**Hand-over after the visit to a municipal drainage contractor**

They inspect large drains and culverts and no longer want to send people in. They need a pipe inspection crawler robot: a wheeled vehicle on a tether, with a steerable camera and its own light. We expect to build 300 a year.

**Where it works**
- Mainly round pipes of 600 to 750 mm bore, with the lens on the pipe's axis. The same machine must also serve 400 mm pipes. The crew accepts refitting it at the roadside with one hand tool.
- It goes down on end through a 600 mm round cover and turns in the chamber below, so 850 mm is the longest it may be.
- Two people lift it: 32 kg at most.
- IP68, agreed as 5 m of water. Outdoor, wet and gritty.

**What it does (in 600 mm and up)**
- Drives over settled debris 50 mm high.
- Returns at 30 m/min.
- Pulls its tether at the full 120 m, where the drag is 60 N, up a 5% grade.
- Looks square at any point round the pipe wall, and 30° back into side connections.
- Puts a scale in the picture for measuring cracks, and gives a rear view for reversing.
- Keeps the camera at its height if the supply fails.
- If it is stuck, the crew hooks on behind and pulls with 1,000 N.

**What it connects to**
- Their cable reel delivers 48 V at the crawler, fused at 10 A, with one data pair, on a keyed six-pin M16 connector. The crawler may draw 380 W.
- Their surface locators listen at 512 Hz, and must find it.

**Money**
Works cost below 9,000 euros each. They will not pay for tooling that 300 a year cannot carry.

**Design reasoning**

**One chassis, two sets of wheels**

The 400 mm pipe and the 50 mm debris pull against each other. A wheel high enough for the debris makes the vehicle too wide for the small pipe. So I give the hull six solid wheels of 140 mm, three a side, each on its own axle. Outboard of the four end ones go large pneumatic wheels on adapters. The tyre is a stock 4.10-4, 250 mm across, on a split steel rim, which suits the cost aim better than a moulded tyre of our own. The middle solid wheels then hang 125 − 70 = 55 mm above a flat floor, and the hull 94 mm.

One M8 screw holds each large wheel. The axle's end pilots the adapter and three 4 mm pins drive it. A snap ring keeps the solid wheel on when the large one is off.

The large wheel's centre is 180 mm from the mid-plane, so its axle is a cantilever. With 32 kg on two diagonal wheels, each takes 157 N. At the hub's shoulder that is 157 × 101 mm = 15.9 N m, or 48 MPa in a 15 mm shaft before the notch of the key seat. A sideways push of 160 N at the tread, as in a turn, raises that to 36 N m and 108 MPa. Hardened 420 stainless resists wet grit, but its fatigue life under that, with notches and the screw's preload, has still to be worked out.

**Bringing torque to three axles**

At 32 kg I count 60 N of tether, 16 N of grade and 31 N of rolling resistance (a tenth of the weight): 107 N. On a 125 mm radius that is 6.7 N m a side. I plan for 11 N m continuous and 16.6 N m peak, and size the gears for 18. The crawler steers by running its sides at different speeds, so each side needs one motor.

A 42 mm brushless gearmotor, 126:1 and 12.5 N m, gives this. Its case is 86 mm long and its shaft adds 31.5, so it cannot lie across a 114 mm hull. The two lie lengthwise, one ahead of the middle axles and one behind, and each turns its middle axle through mitre gears. Six motors, one a wheel, would avoid the gears but cost four more gearheads and drivers.

From the middle axle the drive must reach the ends, 160 mm away. A belt on a 40 mm pulley would see 18 / 0.02 = 900 N, too much for one 10 mm wide. I use spur gears of module 1.25 with 32 teeth, 40 mm apart. Three idlers between axles make all wheels turn the same way. At 900 N the tooth root sees about 200 MPa, against about 300 that case-hardened 16MnCr5 bears in idlers. The mitre teeth work harder: with notch and uneven contact counted, I estimate 430 MPa at their roots at 18 N m, still to be tested. The pinion therefore runs in two bearings of its own, in a saddle dowelled to the hull, and the gearhead gives torque only.

**The hull**

Milled from solid, the hull needs a block of about 378 × 114 × 81 mm, or 9.4 kg, for a body that I estimate at 3 kg. A die-casting tool does not pay at 300 a year. A sand casting in A356-T6 does, with cores for the gear cases and nose. Seats and joint faces are milled afterwards. Cast walls can leak, so every body is impregnated and leak-tested before anodising. The other housings are small and full of precise seats, so I mill them from 6061. Links are laser-cut 304 sheet. Those parts need no tooling of their own. Only the casting's patterns and the mould for the solid tyres do.

**Height without tilting the camera**

In a 600 mm pipe the axles sit about 97 mm below the pipe's centre, and in 750 mm about 195 mm. A vertical slide with that reach stands well above the tyres when lowered. A single arm tips the camera as it rises. A parallelogram does neither. Its 266 mm links swing from 5.5° to 64.5° and move the lens from 48 to 263 mm above the axles. Folded, the head lies behind the guard loop's tip and below the tyre tops.

The head weighs about 3.5 kg and the links 1.1 kg, both estimates. Nearly level, they need 3.5 × 9.81 × 0.265 + 1.1 × 9.81 × 0.132 = 10.5 N m. Two 40 N gas springs give back about 2 N m there. A 22 mm gearmotor drives a worm and a bronze sector of a 48-tooth wheel for 14 N m, 24 at peak. The worm's lead angle is only 4°, so it holds the head without power as long as friction stays above about 0.07. A spur drive would need a brake.

**Pointing the camera**

Two axes aim at the whole wall: endless roll along the pipe, and a swing of ±135° across the fork. Roll needs a slip ring, which sits inside the hollow spindle. Swing does not, because the camera's leads take a slack turn round a hollow trunnion, and a pin in a track stops the camera before they wind up. Both axes use the same 16 mm gearmotor and 4:1 gearing, for 0.5 N m continuous. A 0.8 kg camera 20 mm out of balance needs 0.16 N m, and the rest is for seal friction. Two lasers 66 mm apart put the scale in the picture. Four lamps on a plate behind the fork light the pipe, and four small ones in the camera's face light what it looks at.

**Water and leads**

Each wheel, roll and swing shaft has a lip seal that opens toward the water and an O-ring behind it. The lip keeps water out and the O-ring keeps gas in. The housings are filled with dry gas at 0.5 bar, which balances 5 m of water. Flat joints have O-rings in milled grooves.

A converter makes 24 V from the reel's 48 V, and a modem puts video and commands on the one data pair. The wheel drivers sit on a tray above the middle axles, converter and modem on another at the rear. The leads from the lid have service loops, so it can be unplugged while held above the hull. One 8 mm drag chain cable, 235 mm between its glands, links hull and head. The 512 Hz sonde stands out of the rear wall, clear of the aluminium that would screen it.

**Building and opening it**

Axles, gears and side covers go in first, then each motor with its saddle, then the electronics. The lift drive is built and shimmed on the lid at the bench and goes on as a unit. Links, head, guards and wheels follow. The board behind the lamps lies under a lid of its own, the last part of the head to go on, so its leads can be reached without stripping the lift.

**What the brief gets**

- Lens on the axis, 600 to 750 mm: met, up to about 865 mm.
- 400 mm pipes, one tool: met. With the large wheels off the axles sit about 100 mm below centre, within the lift's range. One hex key removes each wheel.
- 600 mm cover: met. Folded, it fits a 454 × 250 mm box, 518 mm across corners.
- Length: met, about 760 mm against 850.
- Mass: 25 kg planned. My sum of assemblies is nearer 28, still under 32. To be weighed.
- Debris: met for clearance, 55 mm on a flat floor and more in a pipe. Climbing an edge that high is to be tested.
- Speed: not shown yet. 265°/s on 125 mm is 35 m/min on the flat. In a 600 mm pipe the tyres ride on their shoulders, at about 112 mm, which gives 31 m/min. Tyre squash of 4 mm would miss 30, so the loaded speed has to be measured, and the gearhead's ratio cut if it falls short.
- Tether pull: met in torque, 6.7 N m a side against 11. Grip needs a friction coefficient of about 0.3 at 25 kg, (60 + 12) / 245, which slime may not give. To be tested. Ballast to 32 kg would bring it to 0.24.
- View: the axes reach it, 45° back against 30°. Met in the upper part of the pipe. At axis height in a 600 mm pipe the front tyres' tops stand 28 mm above the lens and show in views to the rear, and lower down the guard's rods do too. How much of a connection shows at axis height is to be tested. Square views miss a strip behind each 8 mm rod, 8 × (300 − 33) / (116 − 33) = 26 mm wide with the lens's front 33 mm out from the pipe's axis, until the guard no longer runs beside the camera. Below the axis, 30° back is missed with the lens on the axis: the camera turns 189 mm ahead of the front axle, and a line aimed at axle height meets the tyre 189 − 204 × tan 30° = 71 mm ahead of it, well inside the 125 mm radius. Before release, head and guard have to go further forward, with under 90 mm of length to spare. That is enough in 600 mm but not in 750 mm, where the camera turns only 136 mm ahead and the same line passes 265 × tan 30° − 136 = 17 mm behind the axle, so that clearing the tyre would take over 140 mm. There the lens has to come down to 97 mm above the axles for such a view, and from the pipe's axis it stays missed; whether that will do has to be asked of the buyer. How the carrier reaches at least 125 − 71 = 54 mm further, still folds over the nose and takes the lift cable along has to be worked out. The model does not have this move yet. Crack scale and rear camera: met.
- Height held without supply: to be tested with a greased, run-in worm. If it creeps, the lift motor needs a brake.
- Recovery pull: met for the bail's rod. At 8 mm it sees about 240 MPa in S355, which yields at 355. Its welds, plate and screws have still to be worked out.
- IP68 at 5 m: to be tested.
- 48 V connector and data pair: met, keyed six-pin M16. The sonde sends at 512 Hz; how far off it is found is to be tested.
- 380 W: not shown yet. With both sides stalled at 6.5 A, for 18 N m each, the 24 V side would take 15.5 A, or 372 W, and a converter of 95% efficiency would draw 392 W for it. So the drivers hold each wheel motor to 6 A, which gives 18 × 6 / 6.5 = 16.6 N m a side. The 24 V side then takes 2 × 6 + 2.5 = 14.5 A, or 348 W, and the converter draws 366 W. Under 348 / 380 = 92% efficiency it would miss, so that has to be measured.
- Cost: not costed. Quotes, with patterns and tyre mould shared over the year's 300, have to show it under 9,000 euros. The sand casting, stock tyres, shared head motor and laser-cut links serve it.

Three weak spots stay open. The lift cable bends to about 29 mm radius at the top of travel, under four diameters, where drag chain cable wants about 7.5. It needs a wider bend or a thinner cable, and its life needs a test. There is no suspension, so on rough ground one wheel may lift, and the grip left is to be tested. Wheels and head have no brakes, and only their gearmotors hold them; whether they do so unpowered on the 5% grade is to be tested.

design.py (build123d, millimetres) builds the pieces and their assembly, and ends with product, the parts list, where each made piece names the folder of its shop programs. Its other words: bodies: what moves as one, the first standing still; joins: how the copies of a body hold; joints: a tree, each at 0 in the pose drawn; loops: pins that close a linkage; couples: gears, screws, belts and cables; rolls: how it runs on the floor; cables: drawn only; order: each copy with the way it comes from, and how far; show: about six seconds of the product at work; along: threaded on before the wire is fixed; yearly: how many are made in a year; spec: the ratings, loads, sizes and flows of such a product; drives: what moves each axis; tools: tool points with their payload; tolerances: datums, sizes and fits that matter, by piece. Part 1 of 4:

FILE: design.py
"""Tethered six-wheel pipe inspection crawler with large tyres, four-bar lift and roll-and-swing camera."""
import math
from collections import defaultdict
from functools import cache

from build123d import *


RIGHT, LEFT, BACK, AHEAD, UP, DOWN = (1, 0, 0), (-1, 0, 0), (0, 1, 0), (0, -1, 0), (0, 0, 1), (0, 0, -1)
PITCH = {2: 0.4, 2.5: 0.45, 3: 0.5, 4: 0.7, 5: 0.8, 6: 1, 8: 1.25, 12: 1.5, 16: 1.5}
CLEARANCE = {2: 2.4, 2.5: 2.9, 3: 3.4, 4: 4.5, 5: 5.5, 6: 6.6, 8: 9}
GROOVE = {1: (1.5, 0.78), 1.5: (2, 1.15), 2: (2.6, 1.6)}  # O-ring cord: width and depth of its groove
BEARINGS = {"6002": (15, 32, 9), "6904": (20, 37, 9), "7901": (12, 24, 6), "6801": (12, 21, 5), "6804": (20, 32, 7)}

# Chassis, measured from the middle of the front axle; the nose points to -y
TYRE_R, WHEELBASE = 125, 320
MIDDLE = WHEELBASE / 2
AXLES = (0, MIDDLE, WHEELBASE)
SIDE, NOSE, TAIL, DECK, KEEL, CHIN = 57, -29, 349, 47, -31, -18
BELLY, FLOOR, LEDGE = -27, -22.5, 27
BAY_X, BAY_FRONT, BAY_REAR = 42.5, 25, 338  # 4.3 of wall stands behind the side covers' screw holes
CHIN_X, CHIN_STEPS = 37, ((-17, CHIN), (16, -22))  # where each step ends, and its roof, which drops under the front bearings
NOSE_CORE, NOSE_CORE_Y, NOSE_CORE_TOP, CAST_DRAFT = (30, 22, 7), 3, 9, 2  # a cast hollow between the front bearings, open below
WELL_X, WELL_NECK, NECK_X, WELL_REAR, WELL_CORNER = 31.5, 300, 20.2, 335.5, 10.5
LID_FRONT, LID_T, SLAB_X, SLAB_FRONT, SLAB_TOP = 20, 4, 36.5, 27, 59.5
LID_TOP = DECK + LID_T
LID_SCREWS = [(s * 53, 28 + 74 * k) for s in (-1, 1) for k in range(5)]
LID_SEAL = (96, 318, 9)  # width, length and corner of the lid's O-ring
NOSE_X, NOSE_TOP, CAP_FOOT, PLATE_T = 28, 53, 33, 3
CAP_SCREWS = [(35, -16), (43.5, 7)]
NOSE_COVER_SCREWS = [(s * 17.5, y) for s in (-1, 1) for y in (-17, 7)]
NOSE_PLATE, NOSE_PLATE_Z, WEDGE_SLOPE, WEDGE_HOLE = (50, 48, 4), 19, 40, (-2, 11)
NOSE_SCREWS = [(s * 20.5, NOSE_PLATE_Z + k * 17) for s in (-1, 1) for k in (-1, 1)]
GUARD_D, GUARD_Z, BRACKET_T, SOCKET_L = 8, 5, 5, 12
GUARD_ROOT, GUARD_X, GUARD_STATIONS, GUARD_DROOP, GUARD_BEND = 45.5, 67.5, (-66, -90, -274, -314), 1, 16
GUARD_SCREWS = [(s * x, z) for s in (-1, 1) for x, z in ((42.5, 25.5), (27, -10))]
BAIL_X, BAIL_Z, BAIL_SCREW_X, BAIL_REACH, BAIL_RISE = 38, 37, 50, 55, 10
SOCKET_Z, VALVE_AT, SONDE_AT = 0, (15, 18), (-15, 18)  # tether socket, fill valve and sonde in the rear wall

# Gear cases and axles, measured outward from the middle plane
CASE_FLOOR, CASE_R, COVER_T, BOSS_D, BOSS_END = 43.5, 22, 5, 48, 73
COVER_SCREWS = [(-20 + 72 * k, s * 27.5) for k in range(6) for s in (-1, 1)]
COVER_SEAL_R = 23.4
SPUR_M, SPUR_Z, SPUR_W, SPUR_X, GEAR_SEAT = 1.25, 32, 10, 45, 44
IDLERS = [SPUR_M * SPUR_Z * k for k in (1, 2, 3, 5, 6, 7)]
END_BEARING, DRIVE_BEARING, OUTER_BEARING = 23.5, 33.5, 58.5  # 6002 on the end and middle axles, and 6904
COLLAR_D, COLLAR_T, COLLAR_PCD = 52, 3.5, 42.5
HUB_X, HUB_L, HUB_NECK = 79, 35, (48, 7)
HUB_D, AXLE_END, PILOT_END = 52, 112, 128
MITRE_M, MITRE_Z, MITRE_FACE, MITRE_BACK, MITRE_FLATS, MOTOR_X, SHIM_T = 2, 20, 9, 29, 12, 4, 0.5
MOTOR_FACE, MOUNT_T, MOTOR_PCD, LEDGE_SCREW_X = 46, 4, 35, 38
PINION_SHOULDER, SADDLE_T, FOOT_T, FOOT_X = 24, 19, 7, 35.5
SADDLE_SIDES, MESH_WAY = {1: 29.2, -1: 27}, (3, 2.8)  # the saddle goes down so far inward and back, and slides into mesh
MOUNT_SCREWS = [(s * 21, k * 14) for s in (-1, 1) for k in (-1, 1)]
SMALL_R, SMALL_NOTCHES = 70, 24
RIM_X, RIM_R, RIM_W, RIM_T, BEAD_R, RIM_PCD = 180, 67, 27, 1.5, 50.8, 74  # 4 inch split rim
ADAPTER_D, ADAPTER_FLANGE, ADAPTER_PCD, VALVE_R, TREAD_ROWS = 35, (88, 6), 27, 32, 26
ADAPTER_L, ADAPTER_SEAT, BEAD_GRIP = RIM_X - RIM_T - HUB_X - HUB_L, 52, 1.1
WHEEL_TURNS = {("right", 0): -3, ("right", WHEELBASE): 8, ("left", 0): -9, ("left", WHEELBASE): 1}  # in gear teeth

# Electronics in the bay
CONTROL_BOARD, CONTROL_Y, BOARD_RISE = (84, 86, 1.6), 73, 4
CONTROL_HOLES = [(s * LEDGE_SCREW_X, k * 38) for s in (-1, 1) for k in (-1, 1)]
SOCKET_ROW, SONDE_SOCKET, SOCKETS = 30, -33, {"left driver": -35, "supply": -24, "modem": -13, "lift motor": -2, "head": 9, "lift sensor": 22, "right driver": 35}
# JST series and pin count of each: no lead fits a socket with another pin-out. XH bears 3 A, PH 2 A, ZH and GH 1 A
SOCKET_KINDS = {"supply": "XH2", "head": "XH4", "lift motor": "PH2", "left driver": "PH4", "right driver": "PH4", "sonde": "ZH2", "modem": "ZH4", "lift sensor": "GH4"}
PLUG_H = {"XH": 8, "PH": 8, "ZH": 5.6, "GH": 7.3}  # a lead enters its contacts so high above the board
AXIS_BOARD, AXIS_PLUG = (56, 28, 1), (2, 1.6)  # a side-entry JST SH plug ends so far beyond the edge, with its wires so high
AXIS_SOCKETS = {"bus in": (-3, 1), "motor": (10, 1), "bus on": (9, -1), "lamps": (-18.5, -1)}  # how far along, and on which edge
AXIS_HOLES = [(s * 25, k * 11) for s in (-1, 1) for k in (-1, 1)]
TRAY_T, DRIVER_Y, POWER_Y, MODULE, MODULE_X, MODULE_HOLE = 3, 154, 316.5, (39, 30), 22, 16
DRIVER_T, CONVERTER_T, MODEM_T, SOCKET_DEPTH = 10, 12, 7, 2
# Plugs: width, thickness, length in the socket and outside it, and where the contacts lie. XT30 and MR30 bear 15 A, JST PH 2 A
PLUGS = {"XT30": (10.2, 5.2, 5, 7, (-2.5, 2.5)), "MR30": (13.4, 5.4, 5, 7, (-3.5, 0, 3.5)), "PH5": (11.8, 4.5, 4.5, 3, (0,)), "signal": (6, 4, SOCKET_DEPTH, 0, (0,))}
# Sockets: the plug, its place on the module, the way that it faces, and its turn
DRIVER_SOCKETS = {"phases": ("MR30", (-3, 6, DRIVER_T), UP, 0), "Hall": ("PH5", (7, -6, DRIVER_T), UP, 0), "supply": ("XT30", (0, MODULE[1] / 2, 6), BACK, 0), "signal": ("signal", (-9, -MODULE[1] / 2, 5.5), AHEAD, 0)}
CONVERTER_SOCKETS = {"tether": ("XT30", (5, 7.5, CONVERTER_T), UP, 90)}
MODEM_SOCKETS = {**{name: ("signal", (-7, y, MODEM_T), UP, 0) for name, y in (("video", -9), ("tether", 0), ("rear camera", 9))}, "board": ("signal", (13, -MODULE[1] / 2, 3), AHEAD, 0)}
TRAY_WINDOW = (11, 20, 2, (-14.5, -2))  # the converter's output leads hang through it

# Lift: a parallelogram, driven at the rear pivot
LINK_L, LIFT_ANGLE, LIFT_RANGE = 266, 51.5, [-46, 13]
FRONT_PIVOT, REAR_PIVOT, GAS_PIVOT = (194, 66), (270, 74), (179, 68)
LINK_X, LINK_T, LINK_W, EYE_R = 41.8, 5, 12, 7.5
SHAFT_D, SHAFT_AF, BUSH_D, BUSH_LEAD, SECTOR_HUB, LIFT_SENSOR_Y = 17, 14, 21, 0.7, 24, REAR_PIVOT[0] + 19.5  # the hexagons bear 80 MPa at 24 N m
BOX_X, BOX_FRONT, BOX_SEAM, BOX_REAR, BOX_TOP, BOX_RIB = 35, 184, 260, 346, 91, (37.5, 12)
BUSH_CAP, BUSH_CAP_SCREWS = (58, 34, 4), [(s * 19, k * 12.5) for s in (-1, 1) for k in (-1, 1)]
BUSH_FLANGE, BUSH_NOSE_D = (25, 2), 22.5
ROOM_X, ROOM_FRONT, ROOM_REAR, ROOM_TOP = 23, 200, 336, 87
BOX_SCREW_X, BOX_SCREW_Y = 27, (206, 244, 296, 331)
GLAND_D, GLAND_L, GLAND_THREAD, GLAND_Z, REAR_CAMERA_Z, BOX_SEAMS = 16, 13, 8.2, 76, 70, (13, 20.5)
GAS_X, GAS_ALONG, GAS_EYE = 34.8, 243, 6
BRACE_ALONG, BRACE_ABOVE, BRACE_SCREWS = (89, 236), (4, 12), (95, 162, 229)
KEEPER_SCREWS = [(0, 12.5), (-7, -10), (7, -10)]  # the top one stands higher, so that its thread clears the shaft's hexagon
LINK_FOOT = ((-5.5, 12.5), (11, 9.5))  # height and radius of the two rounds of the rear link's foot
WORM_M, WORM_D, SECTOR_Z, SECTOR_TEETH, SECTOR_W, SECTOR_LEAN = 1.25, 18, 48, 15, 12, 15
WORM_LEAD = math.pi * WORM_M
WORM_Z, WORM_L, WORM_END, LIFT_MOTOR_PCD = REAR_PIVOT[1] - (WORM_D + WORM_M * SECTOR_Z) / 2, 24, 22, 14
CRADLE_L, CRADLE_FLANGE, CRADLE_RIDGE, MOTOR_PLATE_T, LIFT_MOTOR_L = 60, 7.5, 20, 3, 66
CRADLE_TOP, CRADLE_DOWELS = DECK - SHIM_T, [(s * BOX_SCREW_X, REAR_PIVOT[0]) for s in (-1, 1)]
CRADLE_FRONT, CRADLE_SCREWS = REAR_PIVOT[0] - CRADLE_L / 2, [(s * 13, k * 8) for s in (-1, 1) for k in (-1, 1)]
LINK_WAY = Vector(0, -math.cos(math.radians(LIFT_ANGLE)), math.sin(math.radians(LIFT_ANGLE)))

# Light plate and carrier, measured from the roll axis at the plate's face
HEAD_Z = 231
TOP_FRONT, TOP_REAR = ((y + LINK_L * LINK_WAY.Y, z + LINK_L * LINK_WAY.Z - HEAD_Z) for y, z in (FRONT_PIVOT, REAR_PIVOT))
LIGHT_FACE, LIGHT_BACK, LIGHT_TOP, LIGHT_FOOT = 6, 20, 61.5, -13
LAMPS = [(s * x, z, d) for s in (-1, 1) for x, z, d in ((70.5, 9.5, 30), (52, 41, 24))]
LIGHT_SCREWS = [(s * x, z) for s in (-1, 1) for x, z in ((38, 57), (74, 35), (81, -13.5), (44.5, 1.5))]
LAMP_FLOOR, WIRE_HOLE = 16, (14, 31)
GLASS_T, GLASS_RIM, CUSHION_T, GLASS_GAP = 2, 2, 0.3, 0.3  # each glass floats between a PTFE washer and an O-ring, clear of all metal
CARRIER_FLOOR, CARRIER_SEAT, CARRIER_STEP, CARRIER_REAR, CARRIER_ROOM, CARRIER_TOP = 50, 53, 55, 84, (24.5, 37), LIGHT_TOP - 0.5
CARRIER_GLAND, GLAND_ROOM, CARRIER_VALVE, CARRIER_BOARD, CARRIER_LID_T, CARRIER_LID_END = (-19, 12), 12.5, (0, -12), (66, 49), 4, 102
CARRIER_DECK, CARRIER_LID_SCREWS = CARRIER_TOP - CARRIER_LID_T, [(s * 31, CARRIER_BOARD[0] + k * 30) for s in (-1, 1) for k in (-1, 0, 1)]
CARRIER_SCREWS = [(s * x, z) for s in (-1, 1) for x, z in ((22, -22), (31, 22))]
PLATE_SCREWS, PLATE_DOWELS = [(-17, 24), (17, 24)], [(-20, 17), (20, 17)]
HEAD_M, PINION_Z, WHEEL_Z, IDLER_Z, HEAD_GEAR_W, HEAD_MOTOR_PCD = 0.6, 17, 68, 84, 4, 11
ROLL_MOTOR_Z = HEAD_M * (PINION_Z + WHEEL_Z) / 2
ROLL_BEARINGS, ROLL_PLATE_BACK, SPINDLE_END, SPINDLE_PCD = (7, 25.5), 34, 39.5, 33
NUT_BORE, NUT_RELIEF = 30, (1.7, 60)  # the roll plate's bore, and width and half angle of its cone, which follows that of the KM4 lock nut to DIN 981
SLIP_RING_Y, SLIP_RING_L, STUB_L, STUB_FLATS, STAY_Y, STAY_T = 18, 18, 6, 4, 40, 2

# Fork and camera
SWING_Y, SWING_RANGE, FORK_BACK, FORK_X, FORK_HOOD, SWEEP_R = -99, [-135, 135], -6, 32, 43, 62.7
CHEEK_T, CHEEK_H, CHEEK_REAR, CHEEK_FRONT, CHEEK_TIP, CHEEK_COVER_T = 11.5, 36, 81, -30, -59, 5
CHEEK_SCREWS = [(u, s * 32) for u in (73, 24, -16) for s in (-1, 1)]
CHEEK_FLOOR, CHEEK_BOARD_Z, CHEEK_ROOM, CHEEK_ROOM_AT = 8, 7, (99, 53, 6), 27
SWING_AF, TRUNNION_LAND, TRUNNION_FLANGE, TRUNNION_SEAT = 10, 14, 2, 4.5
SEAL_BOSS, SWING_LIP, SWING_RING_SEAT = (27, 3.2), (20, 3), (16.5, 2.1)  # diameter and length of each, on the cheek's inner side
SWING_IDLER, SWING_MOTOR_Z = HEAD_M * (WHEEL_Z + IDLER_Z) / 2, 17.5
SWING_MOTOR = SWING_IDLER + math.sqrt((HEAD_M * (PINION_Z + IDLER_Z) / 2) ** 2 - SWING_MOTOR_Z ** 2)
FORK_SCREW, FORK_DOWELS, CHEEK_BOARD, CHEEK_VALVE = (70, -20), [(62, -32.5), (62, 32.5)], 41.5, (57, -15)
WIRE_WAY, STOP_R, STOP_ANGLE = 72, 16, SWING_RANGE[1] + 3
CAMERA_X, CAMERA_R, CAMERA_FACE, BEZEL_T, CAMERA_CORNER = 31, 38.5, 44.5, 17.5, 12
HEAD_LEDS = [(s * 19, k * 27) for s in (-1, 1) for k in (-1, 1)]
LASERS = [(0, -33), (0, 33)]
BEZEL_SCREWS = [(s * 24.5, k * 13) for s in (-1, 1) for k in (-1, 1)]
ZOOM_SCREWS = [(s * 10, k * 23) for s in (-1, 1) for k in (-1, 1)]
ZOOM_SOCKETS = [(6, 10), (6, 16)]  # bus and LED feed, so far behind its flange
CAMERA_SEAL, CAMERA_ROOM, WINDOW_SEAT, TRUNNION_PCD, TRUNNION_END, WIRE_TRUNNION_END = (56.6, 71.6, 9.3), 41, 8.1, 21, 16.9, 13.3


def across(x):
    return Plane.YZ.offset(x)


def facing(y):
    return Plane.XZ.offset(-y)


def level(z):
    return Plane.XY.offset(z)


def spot(point, axis=UP, turn=0):
    """A place at a point, with its z along the axis."""
    ref = BACK if axis == RIGHT else AHEAD if axis == LEFT else RIGHT
    return Location(Plane(point, ref, axis)) * Rot(0, 0, turn)


def circle_of(pcd, count, start=0):
    return [(pcd / 2 * math.cos(a), pcd / 2 * math.sin(a)) for a in (math.radians(start + 360 * k / count) for k in range(count))]


def turned(*corners):
    """A solid of revolution about z from (radius, z) corners."""
    with BuildPart() as part:
        with BuildSketch(Plane.XZ):
            add(outline(*corners))
        revolve(axis=Axis.Z)
    return part.part


def ring(bore, outside, start, end):
    return turned((bore / 2, start), (outside / 2, start), (outside / 2, end), (bore / 2, end))


@cache
def drilled(d, depth):
    """A blind hole from z = 0 down, ending in the drill's point."""
    return turned((0, 0), (d / 2, 0), (d / 2, -depth), (0, -depth - 0.18 * d))


@cache
def bored(d, depth):
    return ring(0, d, -depth, 0)


@cache
def entered(d, depth, lead=0.6, angle=45):
    """A bore whose mouth is opened by a lead-in, at an angle to its axis."""
    return turned((0, 0), (d / 2 + lead, 0), (d / 2, -lead / math.tan(math.radians(angle))), (d / 2, -depth), (0, -depth))


@cache
def tapped(d, depth, pitch=None):
    """A blind thread: full thread to the depth, and the core hole beyond it."""
    pitch = pitch or PITCH[d]
    core, bottom = round(d - pitch + 0.01, 1) / 2, depth + 2 * pitch
    return turned((0, 0), (d / 2, 0), (d / 2, -depth), (core, -depth), (core, -bottom), (0, -bottom - 0.36 * core))


@cache
def countersunk(d, depth, cross=False):
    """Clearance hole with the seat of an ISO 10642 head, or of a cross-recessed one to ISO 7046."""
    hole, head = CLEARANCE[d] / 2, (1.05 if cross else 1.12) * d
    return turned((0, 0), (head, 0), (hole, hole - head), (hole, -depth), (0, -depth))


def holes(tool, axis, points):
    """Sinks the tool into the part that is being built, at each point of a face that looks along the axis."""
    with Locations(*[spot(p, axis) for p in points]):
        add(tool, mode=Mode.SUBTRACT)


def pad(plane, sketch, amount, mode=Mode.ADD):
    extrude(plane * sketch, amount=amount, dir=plane.z_dir, mode=mode)


def pocket(plane, sketch, depth):
    """Cuts the sketch into the part from a plane that looks outward."""
    pad(plane, sketch, -depth, Mode.SUBTRACT)


def rounded(width, height, corner, at=(0, 0)):
    with BuildSketch() as sketch:
        with Locations(at):
            if corner >= min(width, height) / 2:
                Circle(corner) if width == height else SlotOverall(width, height)
            else:
                RectangleRounded(width, height, corner) if corner else Rectangle(width, height)
    return sketch.sketch


def disc(d, at=(0, 0)):
    return rounded(d, d, d / 2, at)


def outline(*corners):
    """A polygon; a corner with a third number is rounded to that radius."""
    with BuildSketch() as sketch:
        Polygon(*[c[:2] for c in corners], align=None)
        for x, y, radius in (c for c in corners if len(c) == 3):
            fillet(sketch.vertices().sort_by_distance((x, y, 0))[0], radius)
    return sketch.sketch


def mirrored(*half):
    """The corners of a figure that is symmetric about its upright, from those on its right."""
    return [*half, *[(-c[0], *c[1:]) for c in half[::-1] if c[0]]]


def belt(*circles):
    """The outline that a taut band takes round circles (x, y, radius), given anticlockwise."""
    ways = []
    for (x, y, r), (u, v, q) in zip(circles, circles[1:] + circles[:1]):
        ways.append(math.atan2(v - y, u - x) - math.acos((r - q) / math.hypot(u - x, v - y)))
    on = lambda c, a: (c[0] + c[2] * math.cos(a), c[1] + c[2] * math.sin(a))
    with BuildSketch() as sketch:
        with BuildLine():
            for k, c in enumerate(circles):
                a, b = ways[k - 1], ways[k]
                ThreePointArc(on(c, a), on(c, a + (b - a) % math.tau / 2), on(c, b))
                Line(on(c, b), on(circles[(k + 1) % len(circles)], b))
        make_face()
    return sketch.sketch


def grown(sketch, by):
    with BuildSketch() as result:
        add(sketch)
        offset(amount=by)
    return result.sketch


def seal_groove(plane, path, cord):
    width, depth = GROOVE[cord]
    pocket(plane, grown(path, width / 2) - grown(path, -width / 2), depth)


def ring_seat(d):
    """The counterbore round a hole for an O-ring of 1 mm cord."""
    return bored(d, GROOVE[1][1])


def break_edge(part, axis, at, size):
    """Chamfers the outer edge of the faces that lie square to the axis at that height."""
    faces = part.faces().filter_by(axis).filter_by_position(axis, at - 0.001, at + 0.001)
    chamfer([e for f in faces for e in f.outer_wire().edges()], size)


def involute(a):
    return math.tan(a) - a


def flank(module, teeth, radius, backlash):
    """Half the angle that a 20 degree tooth takes up at a radius."""
    pitch, pressure = module * teeth / 2, math.radians(20)
    return math.pi / 2 / teeth - backlash / 2 / pitch + involute(pressure) - involute(math.acos(min(1, pitch * math.cos(pressure) / radius)))


def toothed(module, teeth, backlash):
    """The outline of a spur gear, with a tooth on +x."""
    root, tip = module * (teeth / 2 - 1.25), module * (teeth / 2 + 1)
    low = max(root, module * teeth / 2 * math.cos(math.radians(20)))
    edges, step = [], math.tau / teeth
    for k in range(teeth):
        on = lambda r, side, k=k: Vector(r, 0).rotate(Axis.Z, math.degrees(k * step + side * flank(module, teeth, r, backlash)))
        gap = Vector(root, 0).rotate(Axis.Z, math.degrees((k + 0.5) * step))
        edges += [Edge.make_line(on(root, -1), on(low, -1))] if low > root else []
        edges += [Edge.make_three_point_arc(on(low, -1), on((low + tip) / 2, -1), on(tip, -1)), Edge.make_three_point_arc(on(tip, -1), on(tip, 0), on(tip, 1)), Edge.make_three_point_arc(on(tip, 1), on((low + tip) / 2, 1), on(low, 1))]
        edges += [Edge.make_line(on(low, 1), on(root, 1))] if low > root else []
        edges += [Edge.make_three_point_arc(on(root, 1), gap, on(root, -1, k + 1))]
    return Face(Wire(edges))


def meshing(turn, teeth, mate, way):
    """The turn of a mate that lies in the direction `way` from a gear."""
    return way + 180 + 180 / mate - (turn - way) * teeth / mate


def keyway_top(key, bore):
    return bore / 2 + 0.4 * key[0] + 0.3


def keyway(key, bore):
    """The way in a hub for a DIN 6885 key."""
    top = keyway_top(key, bore)
    return rounded(top, key[0] + 0.02, 0, (top / 2, 0))


def hexagon(flats):
    return outline(*circle_of(flats / math.cos(math.pi / 6), 6))


def bent_rod(d, corners, radius):
    with BuildPart() as part:
        with BuildLine() as path:
            FilletPolyline(*corners, radius=radius)
        with BuildSketch(Plane(corners[0], z_dir=Vector(corners[1]) - Vector(corners[0]))):
            Circle(d / 2)
        sweep(path=path.wire())
    return part.part


# ---------------------------------------------------------------- chassis

BAY_MID, BAY_L = (BAY_FRONT + BAY_REAR) / 2, BAY_REAR - BAY_FRONT
LID_SEAL_PATH = rounded(*LID_SEAL, (0, BAY_MID))
COVER_SEAL_PATH = rounded(WHEELBASE + 2 * COVER_SEAL_R, 2 * COVER_SEAL_R, COVER_SEAL_R, (MIDDLE, 0))
GEAR_CASE = rounded(WHEELBASE + 2 * CASE_R, 2 * CASE_R, CASE_R, (MIDDLE, 0))
WELL = rounded(2 * WELL_X, WELL_NECK - BAY_FRONT, WELL_CORNER, (0, (BAY_FRONT + WELL_NECK) / 2)) + rounded(2 * NECK_X, WELL_REAR - MIDDLE, WELL_CORNER, (0, (MIDDLE + WELL_REAR) / 2))
SADDLE_Y = MOTOR_FACE - MOUNT_T - SADDLE_T / 2
FOOT_SCREWS, FOOT_DOWELS = [(s * FOOT_X, SADDLE_Y + k * 5.75) for s in (-1, 1) for k in (-1, 1)], [(s * FOOT_X, SADDLE_Y) for s in (-1, 1)]


def nose_core():
    foot = CHIN_STEPS[1][1]
    with BuildPart() as part:
        extrude(level(foot) * rounded(*NOSE_CORE, (0, NOSE_CORE_Y)), amount=NOSE_CORE_TOP - foot, taper=CAST_DRAFT)
        fillet(part.edges().group_by(Axis.Z)[-1], 4)
    return part.part


def make_body():
    """The hull: a cored casting, vacuum-impregnated and leak-tested after milling."""
    with BuildPart() as part:
        pad(facing(TAIL), outline(*mirrored((43, BELLY), (43, KEEL), (SIDE, KEEL), (SIDE, DECK))), TAIL - NOSE)
        for s in (-1, 1):
            pocket(level(DECK), outline((s * NOSE_X, NOSE), (s * SIDE, NOSE), (s * SIDE, LID_FRONT), (s * NOSE_X, LID_FRONT, 3.2)), DECK - CAP_FOOT)
        pad(level(DECK), rounded(2 * NOSE_X, LID_FRONT - NOSE, 0, (0, (NOSE + LID_FRONT) / 2)), NOSE_TOP - PLATE_T - DECK)
        for end, roof in CHIN_STEPS:
            pad(level(BELLY), rounded(2 * CHIN_X, 70, 8, (0, end - 35)), roof - BELLY, Mode.SUBTRACT)
        steps = lambda z, x: [e for e in part.edges() if abs(e.center().Z - z) < 0.01 and abs(e.center().X) < x and NOSE + 1 < e.center().Y < TAIL - 1]
        chamfer(steps(KEEL, 44) + steps(BELLY, 38), 1.5)
        add(nose_core(), mode=Mode.SUBTRACT)
        pocket(level(DECK), rounded(2 * BAY_X, BAY_L, 6.5, (0, BAY_MID)), DECK - LEDGE)
        pocket(level(LEDGE), WELL, LEDGE - FLOOR)  # milled all over, so that the motors clear its floor by 1.5
        seal_groove(level(DECK), LID_SEAL_PATH, 1.5)
        for s, way in ((1, RIGHT), (-1, LEFT)):
            pad(across(s * CASE_FLOOR), GEAR_CASE, s * (SIDE - CASE_FLOOR), Mode.SUBTRACT)
            for seat, relief, stations in ((END_BEARING, 1, AXLES[::2]), (DRIVE_BEARING, 4, [MIDDLE])):
                holes(entered(32, CASE_FLOOR - seat), way, [(s * CASE_FLOOR, y, 0) for y in stations])
                holes(bored(27, relief), way, [(s * seat, y, 0) for y in stations])
            holes(drilled(8, 6.5), way, [(s * CASE_FLOOR, y, 0) for y in IDLERS])
            holes(tapped(4, 8.2), way, [(s * SIDE, y, z) for y, z in COVER_SCREWS])
        holes(tapped(4, 9.2), UP, [(x, y, DECK) for x, y in LID_SCREWS])
        holes(tapped(4, 10.2), UP, [(x, MIDDLE + k * y, LEDGE) for x, y in FOOT_SCREWS for k in (-1, 1)])
        holes(drilled(4, 5.5), UP, [(x, MIDDLE + k * y, LEDGE) for x, y in FOOT_DOWELS for k in (-1, 1)])
        holes(tapped(3, 8), UP, [(x, CONTROL_Y + y, LEDGE) for x, y in CONTROL_HOLES] + [(s * LEDGE_SCREW_X, y, LEDGE) for s in (-1, 1) for y in (DRIVER_Y, POWER_Y)])
        holes(tapped(3, 6), UP, [(x, y, NOSE_TOP - PLATE_T) for x, y in NOSE_COVER_SCREWS] + [(s * x, y, CAP_FOOT) for x, y in CAP_SCREWS for s in (-1, 1)])
        # Nose: the desiccant's pocket, which breathes into the bay
        pocket(facing(NOSE), rounded(NOSE_PLATE[0] + 0.6, NOSE_PLATE[1] + 0.6, NOSE_PLATE[2] + 0.3, (0, NOSE_PLATE_Z)), PLATE_T)
        holes(bored(28, 12), AHEAD, [(0, NOSE + PLATE_T, NOSE_PLATE_Z)])
        holes(bored(6, 44), AHEAD, [(0, NOSE + 15, NOSE_PLATE_Z)])
        seal_groove(facing(NOSE + PLATE_T), disc(33, (0, NOSE_PLATE_Z)), 1.5)
        holes(tapped(3, 6), AHEAD, [(x, NOSE + PLATE_T, z) for x, z in NOSE_SCREWS])
        for x, z in GUARD_SCREWS:  # the lower two are short, to stay clear of the front bearings
            holes(tapped(6, 12.6 if z > 0 else 8.6), AHEAD, [(x, NOSE, z)])
        holes(tapped(6, 12.6), BACK, [(s * BAIL_SCREW_X, TAIL, BAIL_Z) for s in (-1, 1)])
        holes(bored(16, 17), BACK, [(0, TAIL, SOCKET_Z)])
        for d, (x, z) in ((8, VALVE_AT), (10, SONDE_AT)):
            holes(bored(d, 24), BACK, [(x, TAIL, z)])
    return part.part


def make_side_cover():
    """x runs along the crawler, z outward from the joint face."""
    boss = BOSS_END - SIDE
    with BuildPart() as part:
        pad(Plane.XY, rounded(TAIL - NOSE - 4, -2 * KEEL, 5, (MIDDLE, 0)), COVER_T)
        break_edge(part, Axis.Z, COVER_T, 0.5)
        for x in AXLES:
            pad(Plane.XY, disc(BOSS_D, (x, 0)), boss)
        pad(Plane.XY, grown(GEAR_CASE, -0.05), -1)  # spigot
        seal_groove(Plane.XY.rotated((180, 0, 0)), COVER_SEAL_PATH, 1.5)
        holes(bored(8.05, 4), DOWN, [(x, 0, -1) for x in IDLERS])  # they carry the far ends of the idlers' pins
        holes(entered(37, boss + 1), UP, [(x, 0, boss) for x in AXLES])
        holes(tapped(3, 6), UP, [(x + u, v, boss) for x in AXLES for u, v in circle_of(COLLAR_PCD, 3, 90)])
        holes(bored(CLEARANCE[4], COVER_T), UP, [(x, y, COVER_T) for x, y in COVER_SCREWS])
    return part.part


ROOM = rounded(2 * ROOM_X, ROOM_REAR - ROOM_FRONT, 6.5, (0, (ROOM_FRONT + ROOM_REAR) / 2))
BOX_SEAL_PATH = rounded(2 * BOX_X - 6, ROOM_REAR - ROOM_FRONT + 8, 6, (0, (ROOM_FRONT + ROOM_REAR) / 2))  # outside the screws
BOX_SCREWS = [(s * BOX_SCREW_X, y) for y in BOX_SCREW_Y for s in (-1, 1)]


def make_lid():
    with BuildPart() as part:
        pad(level(DECK), rounded(2 * SIDE, TAIL - LID_FRONT, 3, (0, (TAIL + LID_FRONT) / 2)), LID_T)
        break_edge(part, Axis.Z, LID_TOP, 0.5)
        slab = (0, (SLAB_FRONT + BOX_FRONT - 0.5) / 2)
        pad(level(LID_TOP), rounded(2 * SLAB_X, BOX_FRONT - 0.5 - SLAB_FRONT, 1.5, slab), SLAB_TOP - LID_TOP)
        break_edge(part, Axis.Z, SLAB_TOP, 0.5)
        pad(level(DECK), rounded(2 * SLAB_X - 8, BOX_FRONT - SLAB_FRONT - 9, 6.5, slab), SLAB_TOP - DECK - 3.5, Mode.SUBTRACT)
        pocket(level(LID_TOP), ROOM, LID_T)
        holes(bored(CLEARANCE[4], LID_T), UP, [(x, y, LID_TOP) for x, y in LID_SCREWS + BOX_SCREWS + CRADLE_DOWELS])
    return part.part


CAP_FACET = Plane((34, NOSE, NOSE_TOP), z_dir=Vector(SIDE - 34, 0, -12).cross(Vector(SIDE - 34, 27, 0)))


def make_right_cap():
    with BuildPart() as part:
        inner, rear = NOSE_X + 0.2, LID_FRONT - 0.2
        pad(level(CAP_FOOT), outline((inner, NOSE, 1), (SIDE, NOSE, 1), (SIDE, rear, 1), (inner, rear, 3.2)), NOSE_TOP - CAP_FOOT)
        split(bisect_by=CAP_FACET, keep=Keep.BOTTOM)
        holes(countersunk(3, NOSE_TOP - CAP_FOOT, cross=True), UP, [(x, y, NOSE_TOP) for x, y in CAP_SCREWS])
    return part.part


def make_left_cap():
    cap = make_right_cap()
    with BuildPart() as part:
        add(cap)
        mirror(about=Plane.YZ, mode=Mode.REPLACE)
    return part.part


def make_nose_cover():
    with BuildPart() as part:
        pad(Plane.XY, rounded(2 * NOSE_X, LID_FRONT - NOSE - 0.4, 1.5, (0, (NOSE + LID_FRONT - 0.4) / 2)), PLATE_T)
        holes(countersunk(3, PLATE_T, cross=True), UP, [(x, y, PLATE_T) for x, y in NOSE_COVER_SCREWS])
    return part.part


def make_nose_plate():
    """Closes the desiccant pocket; the folded carrier comes down over its wedge."""
    with BuildPart() as part:
        pad(Plane.XY, rounded(*NOSE_PLATE), PLATE_T)
        break_edge(part, Axis.Z, PLATE_T, 0.5)
        tip = PLATE_T + 1.5 + 29 * math.tan(math.radians(WEDGE_SLOPE))
        pad(across(-10), outline((-12, PLATE_T), (19, PLATE_T), (19, PLATE_T + 1.5), (-10, tip), (-12, tip)), 20)
        ridge = part.faces().sort_by_distance((0, 4.5, (PLATE_T + 1.5 + tip) / 2))[0]
        chamfer(ridge.edges().filter_by(lambda e: abs(e.center().X) > 9), 0.8)
        holes(bored(2.5, 20), RIGHT, [(10, *WEDGE_HOLE)])
        holes(countersunk(3, PLATE_T, cross=True), UP, [(x, z - NOSE_PLATE_Z, PLATE_T) for x, z in NOSE_SCREWS])
    return part.part


def make_guard_bracket():
    with BuildPart() as part:
        pad(Plane.XY, outline(*mirrored((45, -17, 20), (56, 2, 24), (56, 32.5, 10), (34.5, 32.5, 10), (34.5, -6.5, 18))), BRACKET_T)
        break_edge(part, Axis.Z, BRACKET_T, 1)
        holes(bored(CLEARANCE[6], BRACKET_T), UP, [(x, z, BRACKET_T) for x, z in GUARD_SCREWS])
        holes(bored(GUARD_D + 0.3, BRACKET_T), UP, [(s * GUARD_ROOT, GUARD_Z, BRACKET_T) for s in (-1, 1)])
    return part.part


def make_guard_socket():
    r = GUARD_D / 2 + 0.1
    return turned((r, 0), (8, 0), (8, 2), (6.5, 3.5), (6.5, SOCKET_L - 1), (5.5, SOCKET_L), (r, SOCKET_L))


def guard_corners():
    start, (neck, shoulder, knee, tip) = NOSE - 1, GUARD_STATIONS
    return [(x, y, min(0, y - neck) * math.tan(math.radians(GUARD_DROOP))) for x, y in mirrored((GUARD_ROOT, start), (GUARD_ROOT, neck), (GUARD_X, shoulder), (GUARD_X, knee), (0, tip))]


def make_guard():
    return bent_rod(GUARD_D, guard_corners(), GUARD_BEND)


def bail_corners():
    return mirrored((BAIL_X, 1, 0), (BAIL_X, 16, 0), (BAIL_X, BAIL_REACH, BAIL_RISE))


def make_tow_bail():
    return bent_rod(GUARD_D, bail_corners(), GUARD_BEND)


def make_bail_plate():
    with BuildPart() as part:
        pad(Plane.XY, rounded(2 * SIDE, 19, 5), BRACKET_T)
        holes(bored(CLEARANCE[6], BRACKET_T), UP, [(s * BAIL_SCREW_X, 0, BRACKET_T) for s in (-1, 1)])
        holes(bored(GUARD_D + 0.3, BRACKET_T), UP, [(s * BAIL_X, 0, BRACKET_T) for s in (-1, 1)])
    return part.part


# ---------------------------------------------------------------- wheel drive

GEAR_KEY, HUB_KEY, PINION_KEY = (6, 14), (5, 18), (4, 25)  # DIN 6885 A: width and length; each bears about 90 MPa at 18 N m
GEAR_KEY_X, PINION_KEY_Y, MOTOR_SHAFT_L = (GEAR_SEAT + OUTER_BEARING) / 2, 29.5, 31.5
# Middle of the hub's key and depth of the M8 thread, by the axle's end: on the short drive axle the key seat stops before the thread
HUB_KEY_X, AXLE_THREAD = {PILOT_END: HUB_X + 14, AXLE_END: HUB_X + 10.5}, {PILOT_END: 13.5, AXLE_END: 12}
DRIVE_AXLE_START, HUB_FACE, RING_GROOVE = 18, HUB_X + HUB_L, (14.3, 1.1)
SEAT_D, LAND_D, HUB_SEAT_D, MITRE_FLATS_END = 15, 20, 14.98, MOTOR_X + MITRE_BACK + 0.3


def key_seat(size, radius, z):
    """Sinks the seat of a parallel key into the +x side of a shaft."""
    width, length = size
    pad(Plane((radius - 0.6 * width, 0, z), UP, RIGHT), rounded(length, width, width / 2), width, Mode.SUBTRACT)


def axle_blank(start, bearing, end):
    """An end axle runs on past its hub's retaining ring, as the pilot of the large wheel."""
    seat, land, hub, shoulder, (groove, width) = SEAT_D / 2, LAND_D / 2, HUB_SEAT_D / 2, bearing + BEARINGS["6002"][2], RING_GROOVE
    tip = [(hub, HUB_FACE), (groove / 2, HUB_FACE), (groove / 2, HUB_FACE + width), (hub, HUB_FACE + width), (hub, end - 3), (hub - 1.7, end)] if end > HUB_FACE else [(hub, end - 0.6), (hub - 0.6, end)]
    return turned((0, start), (seat - 0.6, start), (seat, start + 0.6), (seat, shoulder), (land, shoulder), (land + 1, shoulder + 1), (land + 1, GEAR_SEAT), (land, GEAR_SEAT),
                  (land, HUB_X - 1), (land - 0.4, HUB_X), (hub, HUB_X, 0.5), *tip, (0, end))


END_AXLE, DRIVE_AXLE = (END_BEARING, END_BEARING, PILOT_END), (DRIVE_AXLE_START, DRIVE_BEARING, AXLE_END)


def axle(sizes, mitre=False):
    end = sizes[-1]
    with BuildPart() as part:
        add(axle_blank(*sizes))
        key_seat(GEAR_KEY, LAND_D / 2, GEAR_KEY_X)
        key_seat(HUB_KEY, SEAT_D / 2, HUB_KEY_X[end])
        if mitre:
            pad(level(sizes[0]), disc(LAND_D) - rounded(LAND_D, MITRE_FLATS - 0.05, 0), MITRE_FLATS_END - sizes[0], Mode.SUBTRACT)
        holes(tapped(8, AXLE_THREAD[end]), UP, [(0, 0, end)])
    return part.part


def make_end_axle():
    return axle(END_AXLE)


def make_drive_axle():
    return axle(DRIVE_AXLE, mitre=True)


SPUR_BACKLASH, HEAD_BACKLASH, SECTOR_BACKLASH = 0.1, 0.06, 0.1
SPUR_GEARS = {"axle": (20.02, 30, GEAR_SEAT - SPUR_X, OUTER_BEARING - SPUR_X), "idler": (12, 16, -1.3, SPUR_W + 0.8)}  # bore, hub and its ends


def spur_blank(bore, hub, start, end):
    """The axle gear's hub is stepped down where it meets the bearing's inner ring."""
    r, tip = bore / 2, SPUR_M * (SPUR_Z / 2 + 1)
    nose = [(hub / 2, end - 0.5), (r + 2.5, end - 0.5), (r + 2.5, end)] if bore > LAND_D else [(hub / 2, end)]
    return turned((r + 0.3, start), (hub / 2, start), (hub / 2, 0), (tip, 0), (tip, SPUR_W), (hub / 2, SPUR_W), *nose, (r + 0.3, end), (r, end - 0.3), (r, start + 0.3))


def gear(blank, module, teeth, backlash, cut=None):
    with BuildPart() as part:
        box = blank.bounding_box()
        pad(level(box.min.Z), toothed(module, teeth, backlash), box.size.Z)
        add(blank, mode=Mode.INTERSECT)
        if cut:
            pad(level(box.min.Z), cut, box.size.Z, Mode.SUBTRACT)
    return part.part


def make_axle_gear():
    return gear(spur_blank(*SPUR_GEARS["axle"]), SPUR_M, SPUR_Z, SPUR_BACKLASH, keyway(GEAR_KEY, LAND_D))


def make_idler_gear():
    return gear(spur_blank(*SPUR_GEARS["idler"]), SPUR_M, SPUR_Z, SPUR_BACKLASH)


def seal_carrier_blank():
    spigot, r, bore = OUTER_BEARING + BEARINGS["6904"][2] + 0.2 - BOSS_END, 18.48, LAND_D / 2 + 0.3
    return turned((bore + 0.5, spigot + 0.5), (15.5, spigot + 0.5), (15.5, spigot), (r - 0.5, spigot), (r, spigot + 0.6), (r, -3.2), (17.35, -3.2), (17.35, -1.2), (r, -1.2), (r, 0), (COLLAR_D / 2, 0), (COLLAR_D / 2, COLLAR_T - 0.5),
                  (COLLAR_D / 2 - 0.5, COLLAR_T), (14.3, COLLAR_T), (14, COLLAR_T - 0.5), (14, COLLAR_T - 4), (bore, COLLAR_T - 4), (bore, -1.5), (bore + 1, -1.5), (bore + 1, -3.5), (bore, -3.5), (bore, spigot + 1))


def make_seal_carrier():
    """The bright collar: lip seal outside, O-ring behind it; its spigot holds the bearing."""
    with BuildPart() as part:
        add(seal_carrier_blank())
        holes(countersunk(3, COLLAR_T), UP, [(u, v, COLLAR_T) for u, v in circle_of(COLLAR_PCD, 3, 90)])
    return part.part


def make_pinion_saddle():
    """Carries the pinion in two bearings and stands dowelled on both ledges; x is measured from the motor's axis, z from the mount."""
    with BuildPart() as part:
        foot = BAY_X - MESH_WAY[0] - 0.2
        half = lambda side: [(side, FLOOR + 1, 6), (side, LEDGE, 2.2), (foot, LEDGE), (foot, LEDGE + FOOT_T), (20, LEDGE + FOOT_T), (20, 22.5, 4.5)]
        pad(Plane.XY, outline(*[(s * c[0] - MOTOR_X, *c[1:]) for s, side in SADDLE_SIDES.items() for c in half(side)[::s]]), SADDLE_T)
        holes(entered(37, 2 * BEARINGS["6904"][2], 0.4), DOWN, [(0, 0, 0)])
        holes(bored(34, SADDLE_T), DOWN, [(0, 0, 0)])
        holes(tapped(4, 9.2), DOWN, [(u, v, 0) for u, v in MOUNT_SCREWS])
        for d, points in ((CLEARANCE[4], FOOT_SCREWS), (4.02, FOOT_DOWELS)):
            holes(bored(d, FOOT_T), BACK, [(x - MOTOR_X, LEDGE + FOOT_T, MOTOR_FACE - MOUNT_T - y) for x, y in points])
    return part.part


def make_motor_mount():
    """Closes the saddle and takes the pinion's thrust; the motor's shaft centres it before its screws are tightened."""
    with BuildPart() as part:
        pad(Plane.XY, rounded(51, 42, 5), MOUNT_T)
        holes(bored(25, MOUNT_T), UP, [(0, 0, MOUNT_T)])
        holes(bored(26, 0.5), UP, [(0, 0, MOUNT_T)])
        holes(countersunk(4, MOUNT_T), UP, [(u, v, MOUNT_T) for u, v in circle_of(MOTOR_PCD, 4, 45)])
        holes(bored(CLEARANCE[4], MOUNT_T), UP, [(u, v, MOUNT_T) for u, v in MOUNT_SCREWS])
    return part.part


def mitre(bore, *hub):
    """Straight mitre gear with the outline of its bore and the corners of its hub; the apex of its cone is the origin. It runs in gear grease."""
    pitch = MITRE_M * MITRE_Z / 2
    cone, virtual = pitch * math.sqrt(2), MITRE_Z * math.sqrt(2)
    toe, out = 1 - MITRE_FACE / cone, math.sqrt(0.5)
    point = lambda v, u=0: Vector(pitch + v * out, u, pitch - v * out)
    side = [(r * math.cos(a) - cone, r * math.sin(a)) for r, a in ((cone + k * MITRE_M, flank(MITRE_M, virtual, cone + k * MITRE_M, 0.12)) for k in (-1.6, -0.6, 0.2, 1))]
    heel = [point(v, u) for v, u in side] + [point(v, -u) for v, u in side[::-1]]
    tooth = Solid.make_loft([Wire.make_polygon([p * f for p in heel]) for f in (1, toe)], ruled=True)
    root = point(-1.25 * MITRE_M)
    small, large = root * (toe - 0.01), root * 1.01
    with BuildPart() as part:
        add(turned((0, small.Z), (small.X, small.Z), (large.X, large.Z), (large.X - 0.4, large.Z + 0.4), (hub[0][0], large.Z + 0.4), *hub, (0, hub[-1][1])))
        with PolarLocations(0, MITRE_Z):
            add(tooth)
        pad(level(10), bore, MOTOR_FACE, Mode.SUBTRACT)
    return part.part


MITRE_SET = (0, 12.5, MITRE_BACK - 3.7)


def make_mitre_gear():
    """Two flats drive the axle, so that no keyway thins the rim under the teeth."""
    with BuildPart() as part:
        add(mitre(disc(SEAT_D + 0.02) & rounded(LAND_D, MITRE_FLATS + 0.02, 0), (MITRE_SET[1], MITRE_BACK)))
        holes(bored(4, 7), BACK, [MITRE_SET])
    return part.part


def make_mitre_pinion():
    """Its long hub runs in the saddle's bearings, between a shoulder and a retaining ring."""
    groove = MOTOR_FACE - MOUNT_T
    return mitre(disc(12.02) + keyway(PINION_KEY, 12), (12, PINION_SHOULDER), (10, PINION_SHOULDER), (10, groove), (9.5, groove), (9.5, groove + 1.3), (10, groove + 1.3), (10, groove + 2.4), (9.7, groove + 2.7))


def gearmotor(d, length, gearhead, pilot, shaft, screws, thread):
    """Case of a planetary gearmotor: face at z = 0, body below."""
    with BuildPart() as part:
        r = d / 2
        add(turned((0, -length), (r - 1.5, -length), (r - 0.5, -length + 1), (r - 0.5, -gearhead), (r, -gearhead), (r, 0), (pilot / 2, 0), (pilot / 2, 1), (shaft / 2 + 0.05, 1), (shaft / 2 + 0.05, -8), (0, -8)))
        holes(bored(thread, 2.2 * thread), UP, [(u, v, 0) for u, v in screws])
    return part.part


def make_wheel_motor():
    with BuildPart() as part:
        add(gearmotor(42, 86, 49, 24.95, 12, circle_of(MOTOR_PCD, 4, 45), 4))
        add(ring(0, 16.1, -8, -4.9), mode=Mode.SUBTRACT)
    return part.part


def make_wheel_motor_shaft():
    with BuildPart() as part:
        add([ring(0, 12, -7.9, MOTOR_SHAFT_L), ring(0, 16, -7.9, -5)])
        key_seat(PINION_KEY, 6, MOTOR_FACE - PINION_KEY_Y)
    return part.part


def make_key(width, length):
    """Lies along z, with its underside at x = 0."""
    with BuildPart() as part:
        pad(Plane((0, 0, 0), UP, RIGHT), rounded(length - 0.04, width, width / 2), width)
    return part.part


# ---------------------------------------------------------------- wheels

ADAPTER_PINS, RIM_BOLTS, PILOT_BORE = circle_of(ADAPTER_PCD, 3, 60), circle_of(RIM_PCD, 4, 45), (15.05, PILOT_END - HUB_FACE + 1)


def hub_blank():
    r, (neck, step) = SEAT_D / 2, HUB_NECK
    return turned((r + 0.6, 0), (neck / 2 - 0.5, 0), (neck / 2, 0.5), (neck / 2, step), (HUB_D / 2, step), (HUB_D / 2, HUB_L), (r + 0.3, HUB_L), (r, HUB_L - 0.3), (r, 0.6))


def make_wheel_hub():
    with BuildPart() as part:
        add(hub_blank())
        pad(Plane.XY, keyway(HUB_KEY, SEAT_D), HUB_L, Mode.SUBTRACT)
        for tool in (drilled(4.2, 9), entered(4.2, 2, 0.9)):
            holes(tool, UP, [(u, v, HUB_L) for u, v in ADAPTER_PINS])
    return part.part


SMALL_PARTING = 20

def make_solid_tyre():
    """Notched shoulder inboard, a smooth rib, and a slotted cone that rides on the pipe's wall."""
    with BuildPart() as part:
        with BuildSketch(Plane.XZ):
            add(outline((HUB_D / 2, HUB_NECK[1]), (HUB_D / 2 + 2, 6), (58, 6, 6), (SMALL_R, 9, 2), (SMALL_R, 24, 7), (52, 40, 5), (42, 40), (38, HUB_L), (HUB_D / 2, HUB_L)))
        revolve(axis=Axis.Z)
        notch = extrude(level(4) * rounded(10, 8, 0, (SMALL_R + 0.5, 0)), 14, mode=Mode.PRIVATE)
        slot = extrude(Plane.XZ * outline((66, 24.5), (66, 42), (56, 42), (56, 33.5)), 2.5, both=True, mode=Mode.PRIVATE)
        with PolarLocations(0, SMALL_NOTCHES):
            add([notch, slot], mode=Mode.SUBTRACT)
    return part.part


def adapter_blank():
    """The axle's end is in its bore before its pins meet the hub."""
    (d, t), pilot = ADAPTER_FLANGE, PILOT_BORE[0] / 2
    with BuildPart() as part:
        with BuildSketch(Plane.XZ):
            add(outline((4.5, PILOT_BORE[1]), (pilot, PILOT_BORE[1]), (pilot, 2.5), (pilot + 1, 1.5), (9.5, 1.5), (9.5, 0), (ADAPTER_D / 2 - 0.5, 0), (ADAPTER_D / 2, 0.5), (ADAPTER_D / 2, ADAPTER_L - t, 5), (d / 2 - 0.5, ADAPTER_L - t), (d / 2, ADAPTER_L - t + 0.5), (d / 2, ADAPTER_L), (12, ADAPTER_L),
                        (12, ADAPTER_L + 3.5), (11.5, ADAPTER_L + 4), (7.5, ADAPTER_L + 4), (7.5, ADAPTER_SEAT), (4.5, ADAPTER_SEAT)))
        revolve(axis=Axis.Z)
    return part.part


def make_wheel_adapter():
    d, t = ADAPTER_FLANGE
    with BuildPart() as part:
        add(adapter_blank())
        for s in (-1, 1):  # two flats drive the rim
            pad(level(ADAPTER_L), rounded(24, 4, 0, (0, s * 12.5)), 4, Mode.SUBTRACT)
        pocket(level(ADAPTER_L), rounded(30, 16, 8, (d / 2, 0)), t)
        holes(bored(CLEARANCE[6], t), UP, [(u, v, ADAPTER_L) for u, v in RIM_BOLTS])
        holes(drilled(3.98, 9), DOWN, [(u, v, 0) for u, v in ADAPTER_PINS])
    return part.part


def make_rim_half():
    t = RIM_T
    with BuildPart() as part:
        with BuildSketch(Plane.XZ):
            add(outline((8, 0), (BEAD_R, 0, 5.5), (BEAD_R, 22, 7), (RIM_R, 22, 4.5), (RIM_R, RIM_W), (RIM_R - t, RIM_W), (RIM_R - t, 22 + t, 4.5 - t), (BEAD_R - t, 22 + t, 7 + t), (BEAD_R - t, t, 5.5 - t), (8, t)))
        revolve(axis=Axis.Z)
        pocket(level(t), disc(24.4) & rounded(30, 21.4, 0), t)
        pocket(level(10), rounded(32, 8, 4, (VALVE_R + 11, 0)), 10)
        holes(bored(CLEARANCE[6], t), UP, [(u, v, t) for u, v in RIM_BOLTS])
    return part.part


def make_tyre():
    """4.10-4 knobby tyre; rows of paired bars alternate between crown and flanks."""
    crown, shoulder, edge, lug = 59, 23.5, 27, 5.5
    hub = TYRE_R - lug - crown
    centre = (hub + (crown - shoulder) * math.cos(math.radians(edge)), (crown - shoulder) * math.sin(math.radians(edge)))

    def skin(angle):
        r, (x, z) = (crown, (hub, 0)) if abs(angle) <= edge else (shoulder, (centre[0], math.copysign(centre[1], angle)))
        return x + r * math.cos(math.radians(angle)), z + r * math.sin(math.radians(angle))

    def bar(angle, length, width, height, gap, side, spew=None):
        (x, z), sin, cos = skin(angle), math.sin(math.radians(angle)), math.cos(math.radians(angle))
        plane = Plane((x, 0, z), (-sin, 0, cos), (cos, 0, sin))
        prism = lambda corners, rise: Solid.extrude(Face(Wire.make_polygon([plane.from_local_coords((u, side * v, -3.5)) for u, v in corners])), plane.z_dir * (rise + 3.5))
        a, b, c = length / 2, gap / 2, gap / 2 + width
        notched = [(-a, b), (-a / 4, b), (-a / 5, b + width / 3), (a / 5, b + width / 3), (a / 4, b), (a, b), (a, c - 1.5), (a / 3, c - 1.5), (a / 4, c), (-a / 4, c), (-a / 3, c - 1.5), (-a, c - 1.5)]
        block = prism(notched if width > 4 else [(-a, b), (a, b), (a, c), (-a, c)], height)
        return block if spew is None else block + prism([(spew + u, b + 1.7 + v) for u, v in circle_of(1.2, 3)], height + 6.5)

    sides = [(k, s) for k in (-1, 1) for s in (-1, 1)]
    crown_row = [bar(0, 28, 8, lug - 0.4, 5.5, s) for s in (-1, 1)] + [bar(k * 36, 16, 7, lug - 1, 5.5, s, k * 5) for k, s in sides]
    flank_row = [bar(k * 16, 26, 8, lug - 1.3, 5.5, s, k * 10) for k, s in sides]
    marks = [bar(k * 74, 12, 3.5, 1.8, 4, s, 0 if s > 0 else None) for k, s in sides]
    with BuildPart() as part:
        with BuildSketch(Plane.XZ):
            with BuildLine():
                ThreePointArc(skin(-edge), skin(0), skin(edge))
                for s in (-1, 1):
                    ThreePointArc(skin(s * edge), skin(s * 90), skin(s * 150))
                    Polyline(skin(s * 150), (RIM_R + 0.1, s * 25), (RIM_R - 1, s * 22), (BEAD_R + 7, s * 22))
                    RadiusArc((BEAD_R + 7, s * 22), (BEAD_R, s * 15), -7 * s)
                    Line((BEAD_R, s * 15), (BEAD_R - BEAD_GRIP, s * 14))
                Line((BEAD_R - BEAD_GRIP, -14), (BEAD_R - BEAD_GRIP, 14))
            make_face()
            add(rounded(4, 1.2, 0, (skin(0)[0], 0)))
            add(rounded(50, 62, 22, (centre[0] - 4, 0)), mode=Mode.SUBTRACT)
        revolve(axis=Axis.Z)
        add([b.rotate(Axis.Z, 360 * k / TREAD_ROWS + 90) for k in range(TREAD_ROWS) for b in (flank_row if k % 2 else crown_row) + marks])
    return part.part


VALVE_RISE, VALVE_END = 6, 33


def make_tyre_valve():
    return bent_rod(6, [(BEAD_R - BEAD_GRIP - 0.1, 0, VALVE_RISE), (VALVE_R, 0, VALVE_RISE), (VALVE_R, 0, VALVE_END)], 7)


# ---------------------------------------------------------------- lift

def make_lift_housing():
    lug, (rib_x, rib) = GAS_X - GAS_EYE / 2, BOX_RIB
    with BuildPart() as part:
        pad(level(LID_TOP), outline(*mirrored((BOX_X, BOX_FRONT, 1.5), (BOX_X, BOX_REAR - rib), (rib_x, BOX_REAR - rib), (rib_x, BOX_REAR, 1.5))), BOX_TOP - LID_TOP)
        pocket(level(BOX_TOP), rounded(2 * SIDE, BOX_REAR - BOX_SEAM, 0, (0, (BOX_REAR + BOX_SEAM) / 2)), 1)
        for s in (-1, 1):
            pad(level(GAS_PIVOT[1] - 6), rounded(7, 20, 1.5, (s * (lug - 3.5), GAS_PIVOT[0] + 4)), 12)
        pad(level(LID_TOP), ROOM, ROOM_TOP - LID_TOP, Mode.SUBTRACT)
        seal_groove(Plane((0, 0, LID_TOP), LEFT, DOWN), BOX_SEAL_PATH, 1.5)
        holes(tapped(4, 9.2), DOWN, [(x, y, LID_TOP) for x, y in BOX_SCREWS])
        holes(drilled(3.98, 6.5), DOWN, [(x, y, LID_TOP) for x, y in CRADLE_DOWELS])  # they set the worm in the sector's mid-plane
        for s, way in ((1, RIGHT), (-1, LEFT)):
            holes(entered(BUSH_D, BOX_X, BUSH_LEAD, 30), way, [(s * BOX_X, *REAR_PIVOT)])
            holes(tapped(3, 6.8), way, [(s * BOX_X, REAR_PIVOT[0] + u, REAR_PIVOT[1] + v) for u, v in BUSH_CAP_SCREWS])
            for x in BOX_SEAMS:
                pocket(facing(BOX_FRONT), rounded(1.3, BOX_TOP - LID_TOP + 2, 0, (s * x, (BOX_TOP + LID_TOP) / 2)), 0.3)
            holes(tapped(6, 12.6), way, [(s * BOX_X, *FRONT_PIVOT)])
            holes(bored(4, 7), way, [(s * lug, *GAS_PIVOT)])
        holes(bored(GLAND_D, ROOM_FRONT - BOX_FRONT), AHEAD, [(0, BOX_FRONT, GLAND_Z)])
        holes(bored(20, BOX_REAR - ROOM_REAR), BACK, [(0, BOX_REAR, REAR_CAMERA_Z)])
    return part.part


SHAFT_END, JOURNAL_D, SECTOR_PIN = LINK_X + LINK_T - 0.2, SHAFT_D - 0.03, 10


def lift_shaft_blank():
    r, corner = JOURNAL_D / 2, SHAFT_D / 2 - 0.45
    groove = r - GROOVE[1.5][1]
    half = [(0, SHAFT_END), (SHAFT_AF / 2 - 0.1, SHAFT_END), (corner, SHAFT_END - 0.7), (corner, LINK_X), (r, LINK_X - 0.5), (r, 33), (groove, 33), (groove, 31), (r, 31)]
    return turned(*half, *[(r, -z) for r, z in half[::-1]])


def make_lift_shaft():
    with BuildPart() as part:
        add(lift_shaft_blank())
        for s, way in ((1, UP), (-1, DOWN)):
            pad(level(s * LINK_X), disc(BUSH_D) - hexagon(SHAFT_AF + 0.05), s * LINK_T, Mode.SUBTRACT)  # 0.05 tight in the links
            holes(tapped(5, 10), way, [(0, 0, s * SHAFT_END)])
        holes(bored(5, SHAFT_D), RIGHT, [(SHAFT_D / 2, 0, SECTOR_PIN)])
    return part.part


BUSH_RING = -6.25


def make_shaft_bush():
    """Its bore closes by 0.09 when it is pressed in; an O-ring seals it in the housing."""
    bore, seat, end, (width, depth) = SHAFT_D / 2 + 0.08, BUSH_D / 2 + 0.045, LINK_X - BOX_X - SHIM_T - 0.04, GROOVE[1]
    mouth, nose, (rim, flange) = SHAFT_D / 2 + 0.5, BUSH_NOSE_D / 2, BUSH_FLANGE
    groove = [(seat, BUSH_RING - width / 2), (BUSH_D / 2 - depth, BUSH_RING - width / 2), (BUSH_D / 2 - depth, BUSH_RING + width / 2), (seat, BUSH_RING + width / 2)]
    return turned((bore, -11.6), (mouth, -12), (mouth + 1, -12), (seat, -11), *groove, (seat, 0), (rim / 2, 0), (rim / 2, flange), (nose, flange), (nose, end), (mouth, end), (bore, end - 1))


def make_bush_cap():
    """Screwed to the lift housing's side, it holds the shaft bush in by its flange."""
    (length, height, t), (rim, flange) = BUSH_CAP, BUSH_FLANGE
    with BuildPart() as part:
        pad(Plane.XY, rounded(length, height, 3), t)
        break_edge(part, Axis.Z, t, 0.5)
        holes(bored(BUSH_NOSE_D + 0.5, t), UP, [(0, 0, t)])
        holes(bored(rim + 0.5, flange), DOWN, [(0, 0, 0)])
        holes(countersunk(3, t), UP, [(u, v, t) for u, v in BUSH_CAP_SCREWS])
    return part.part
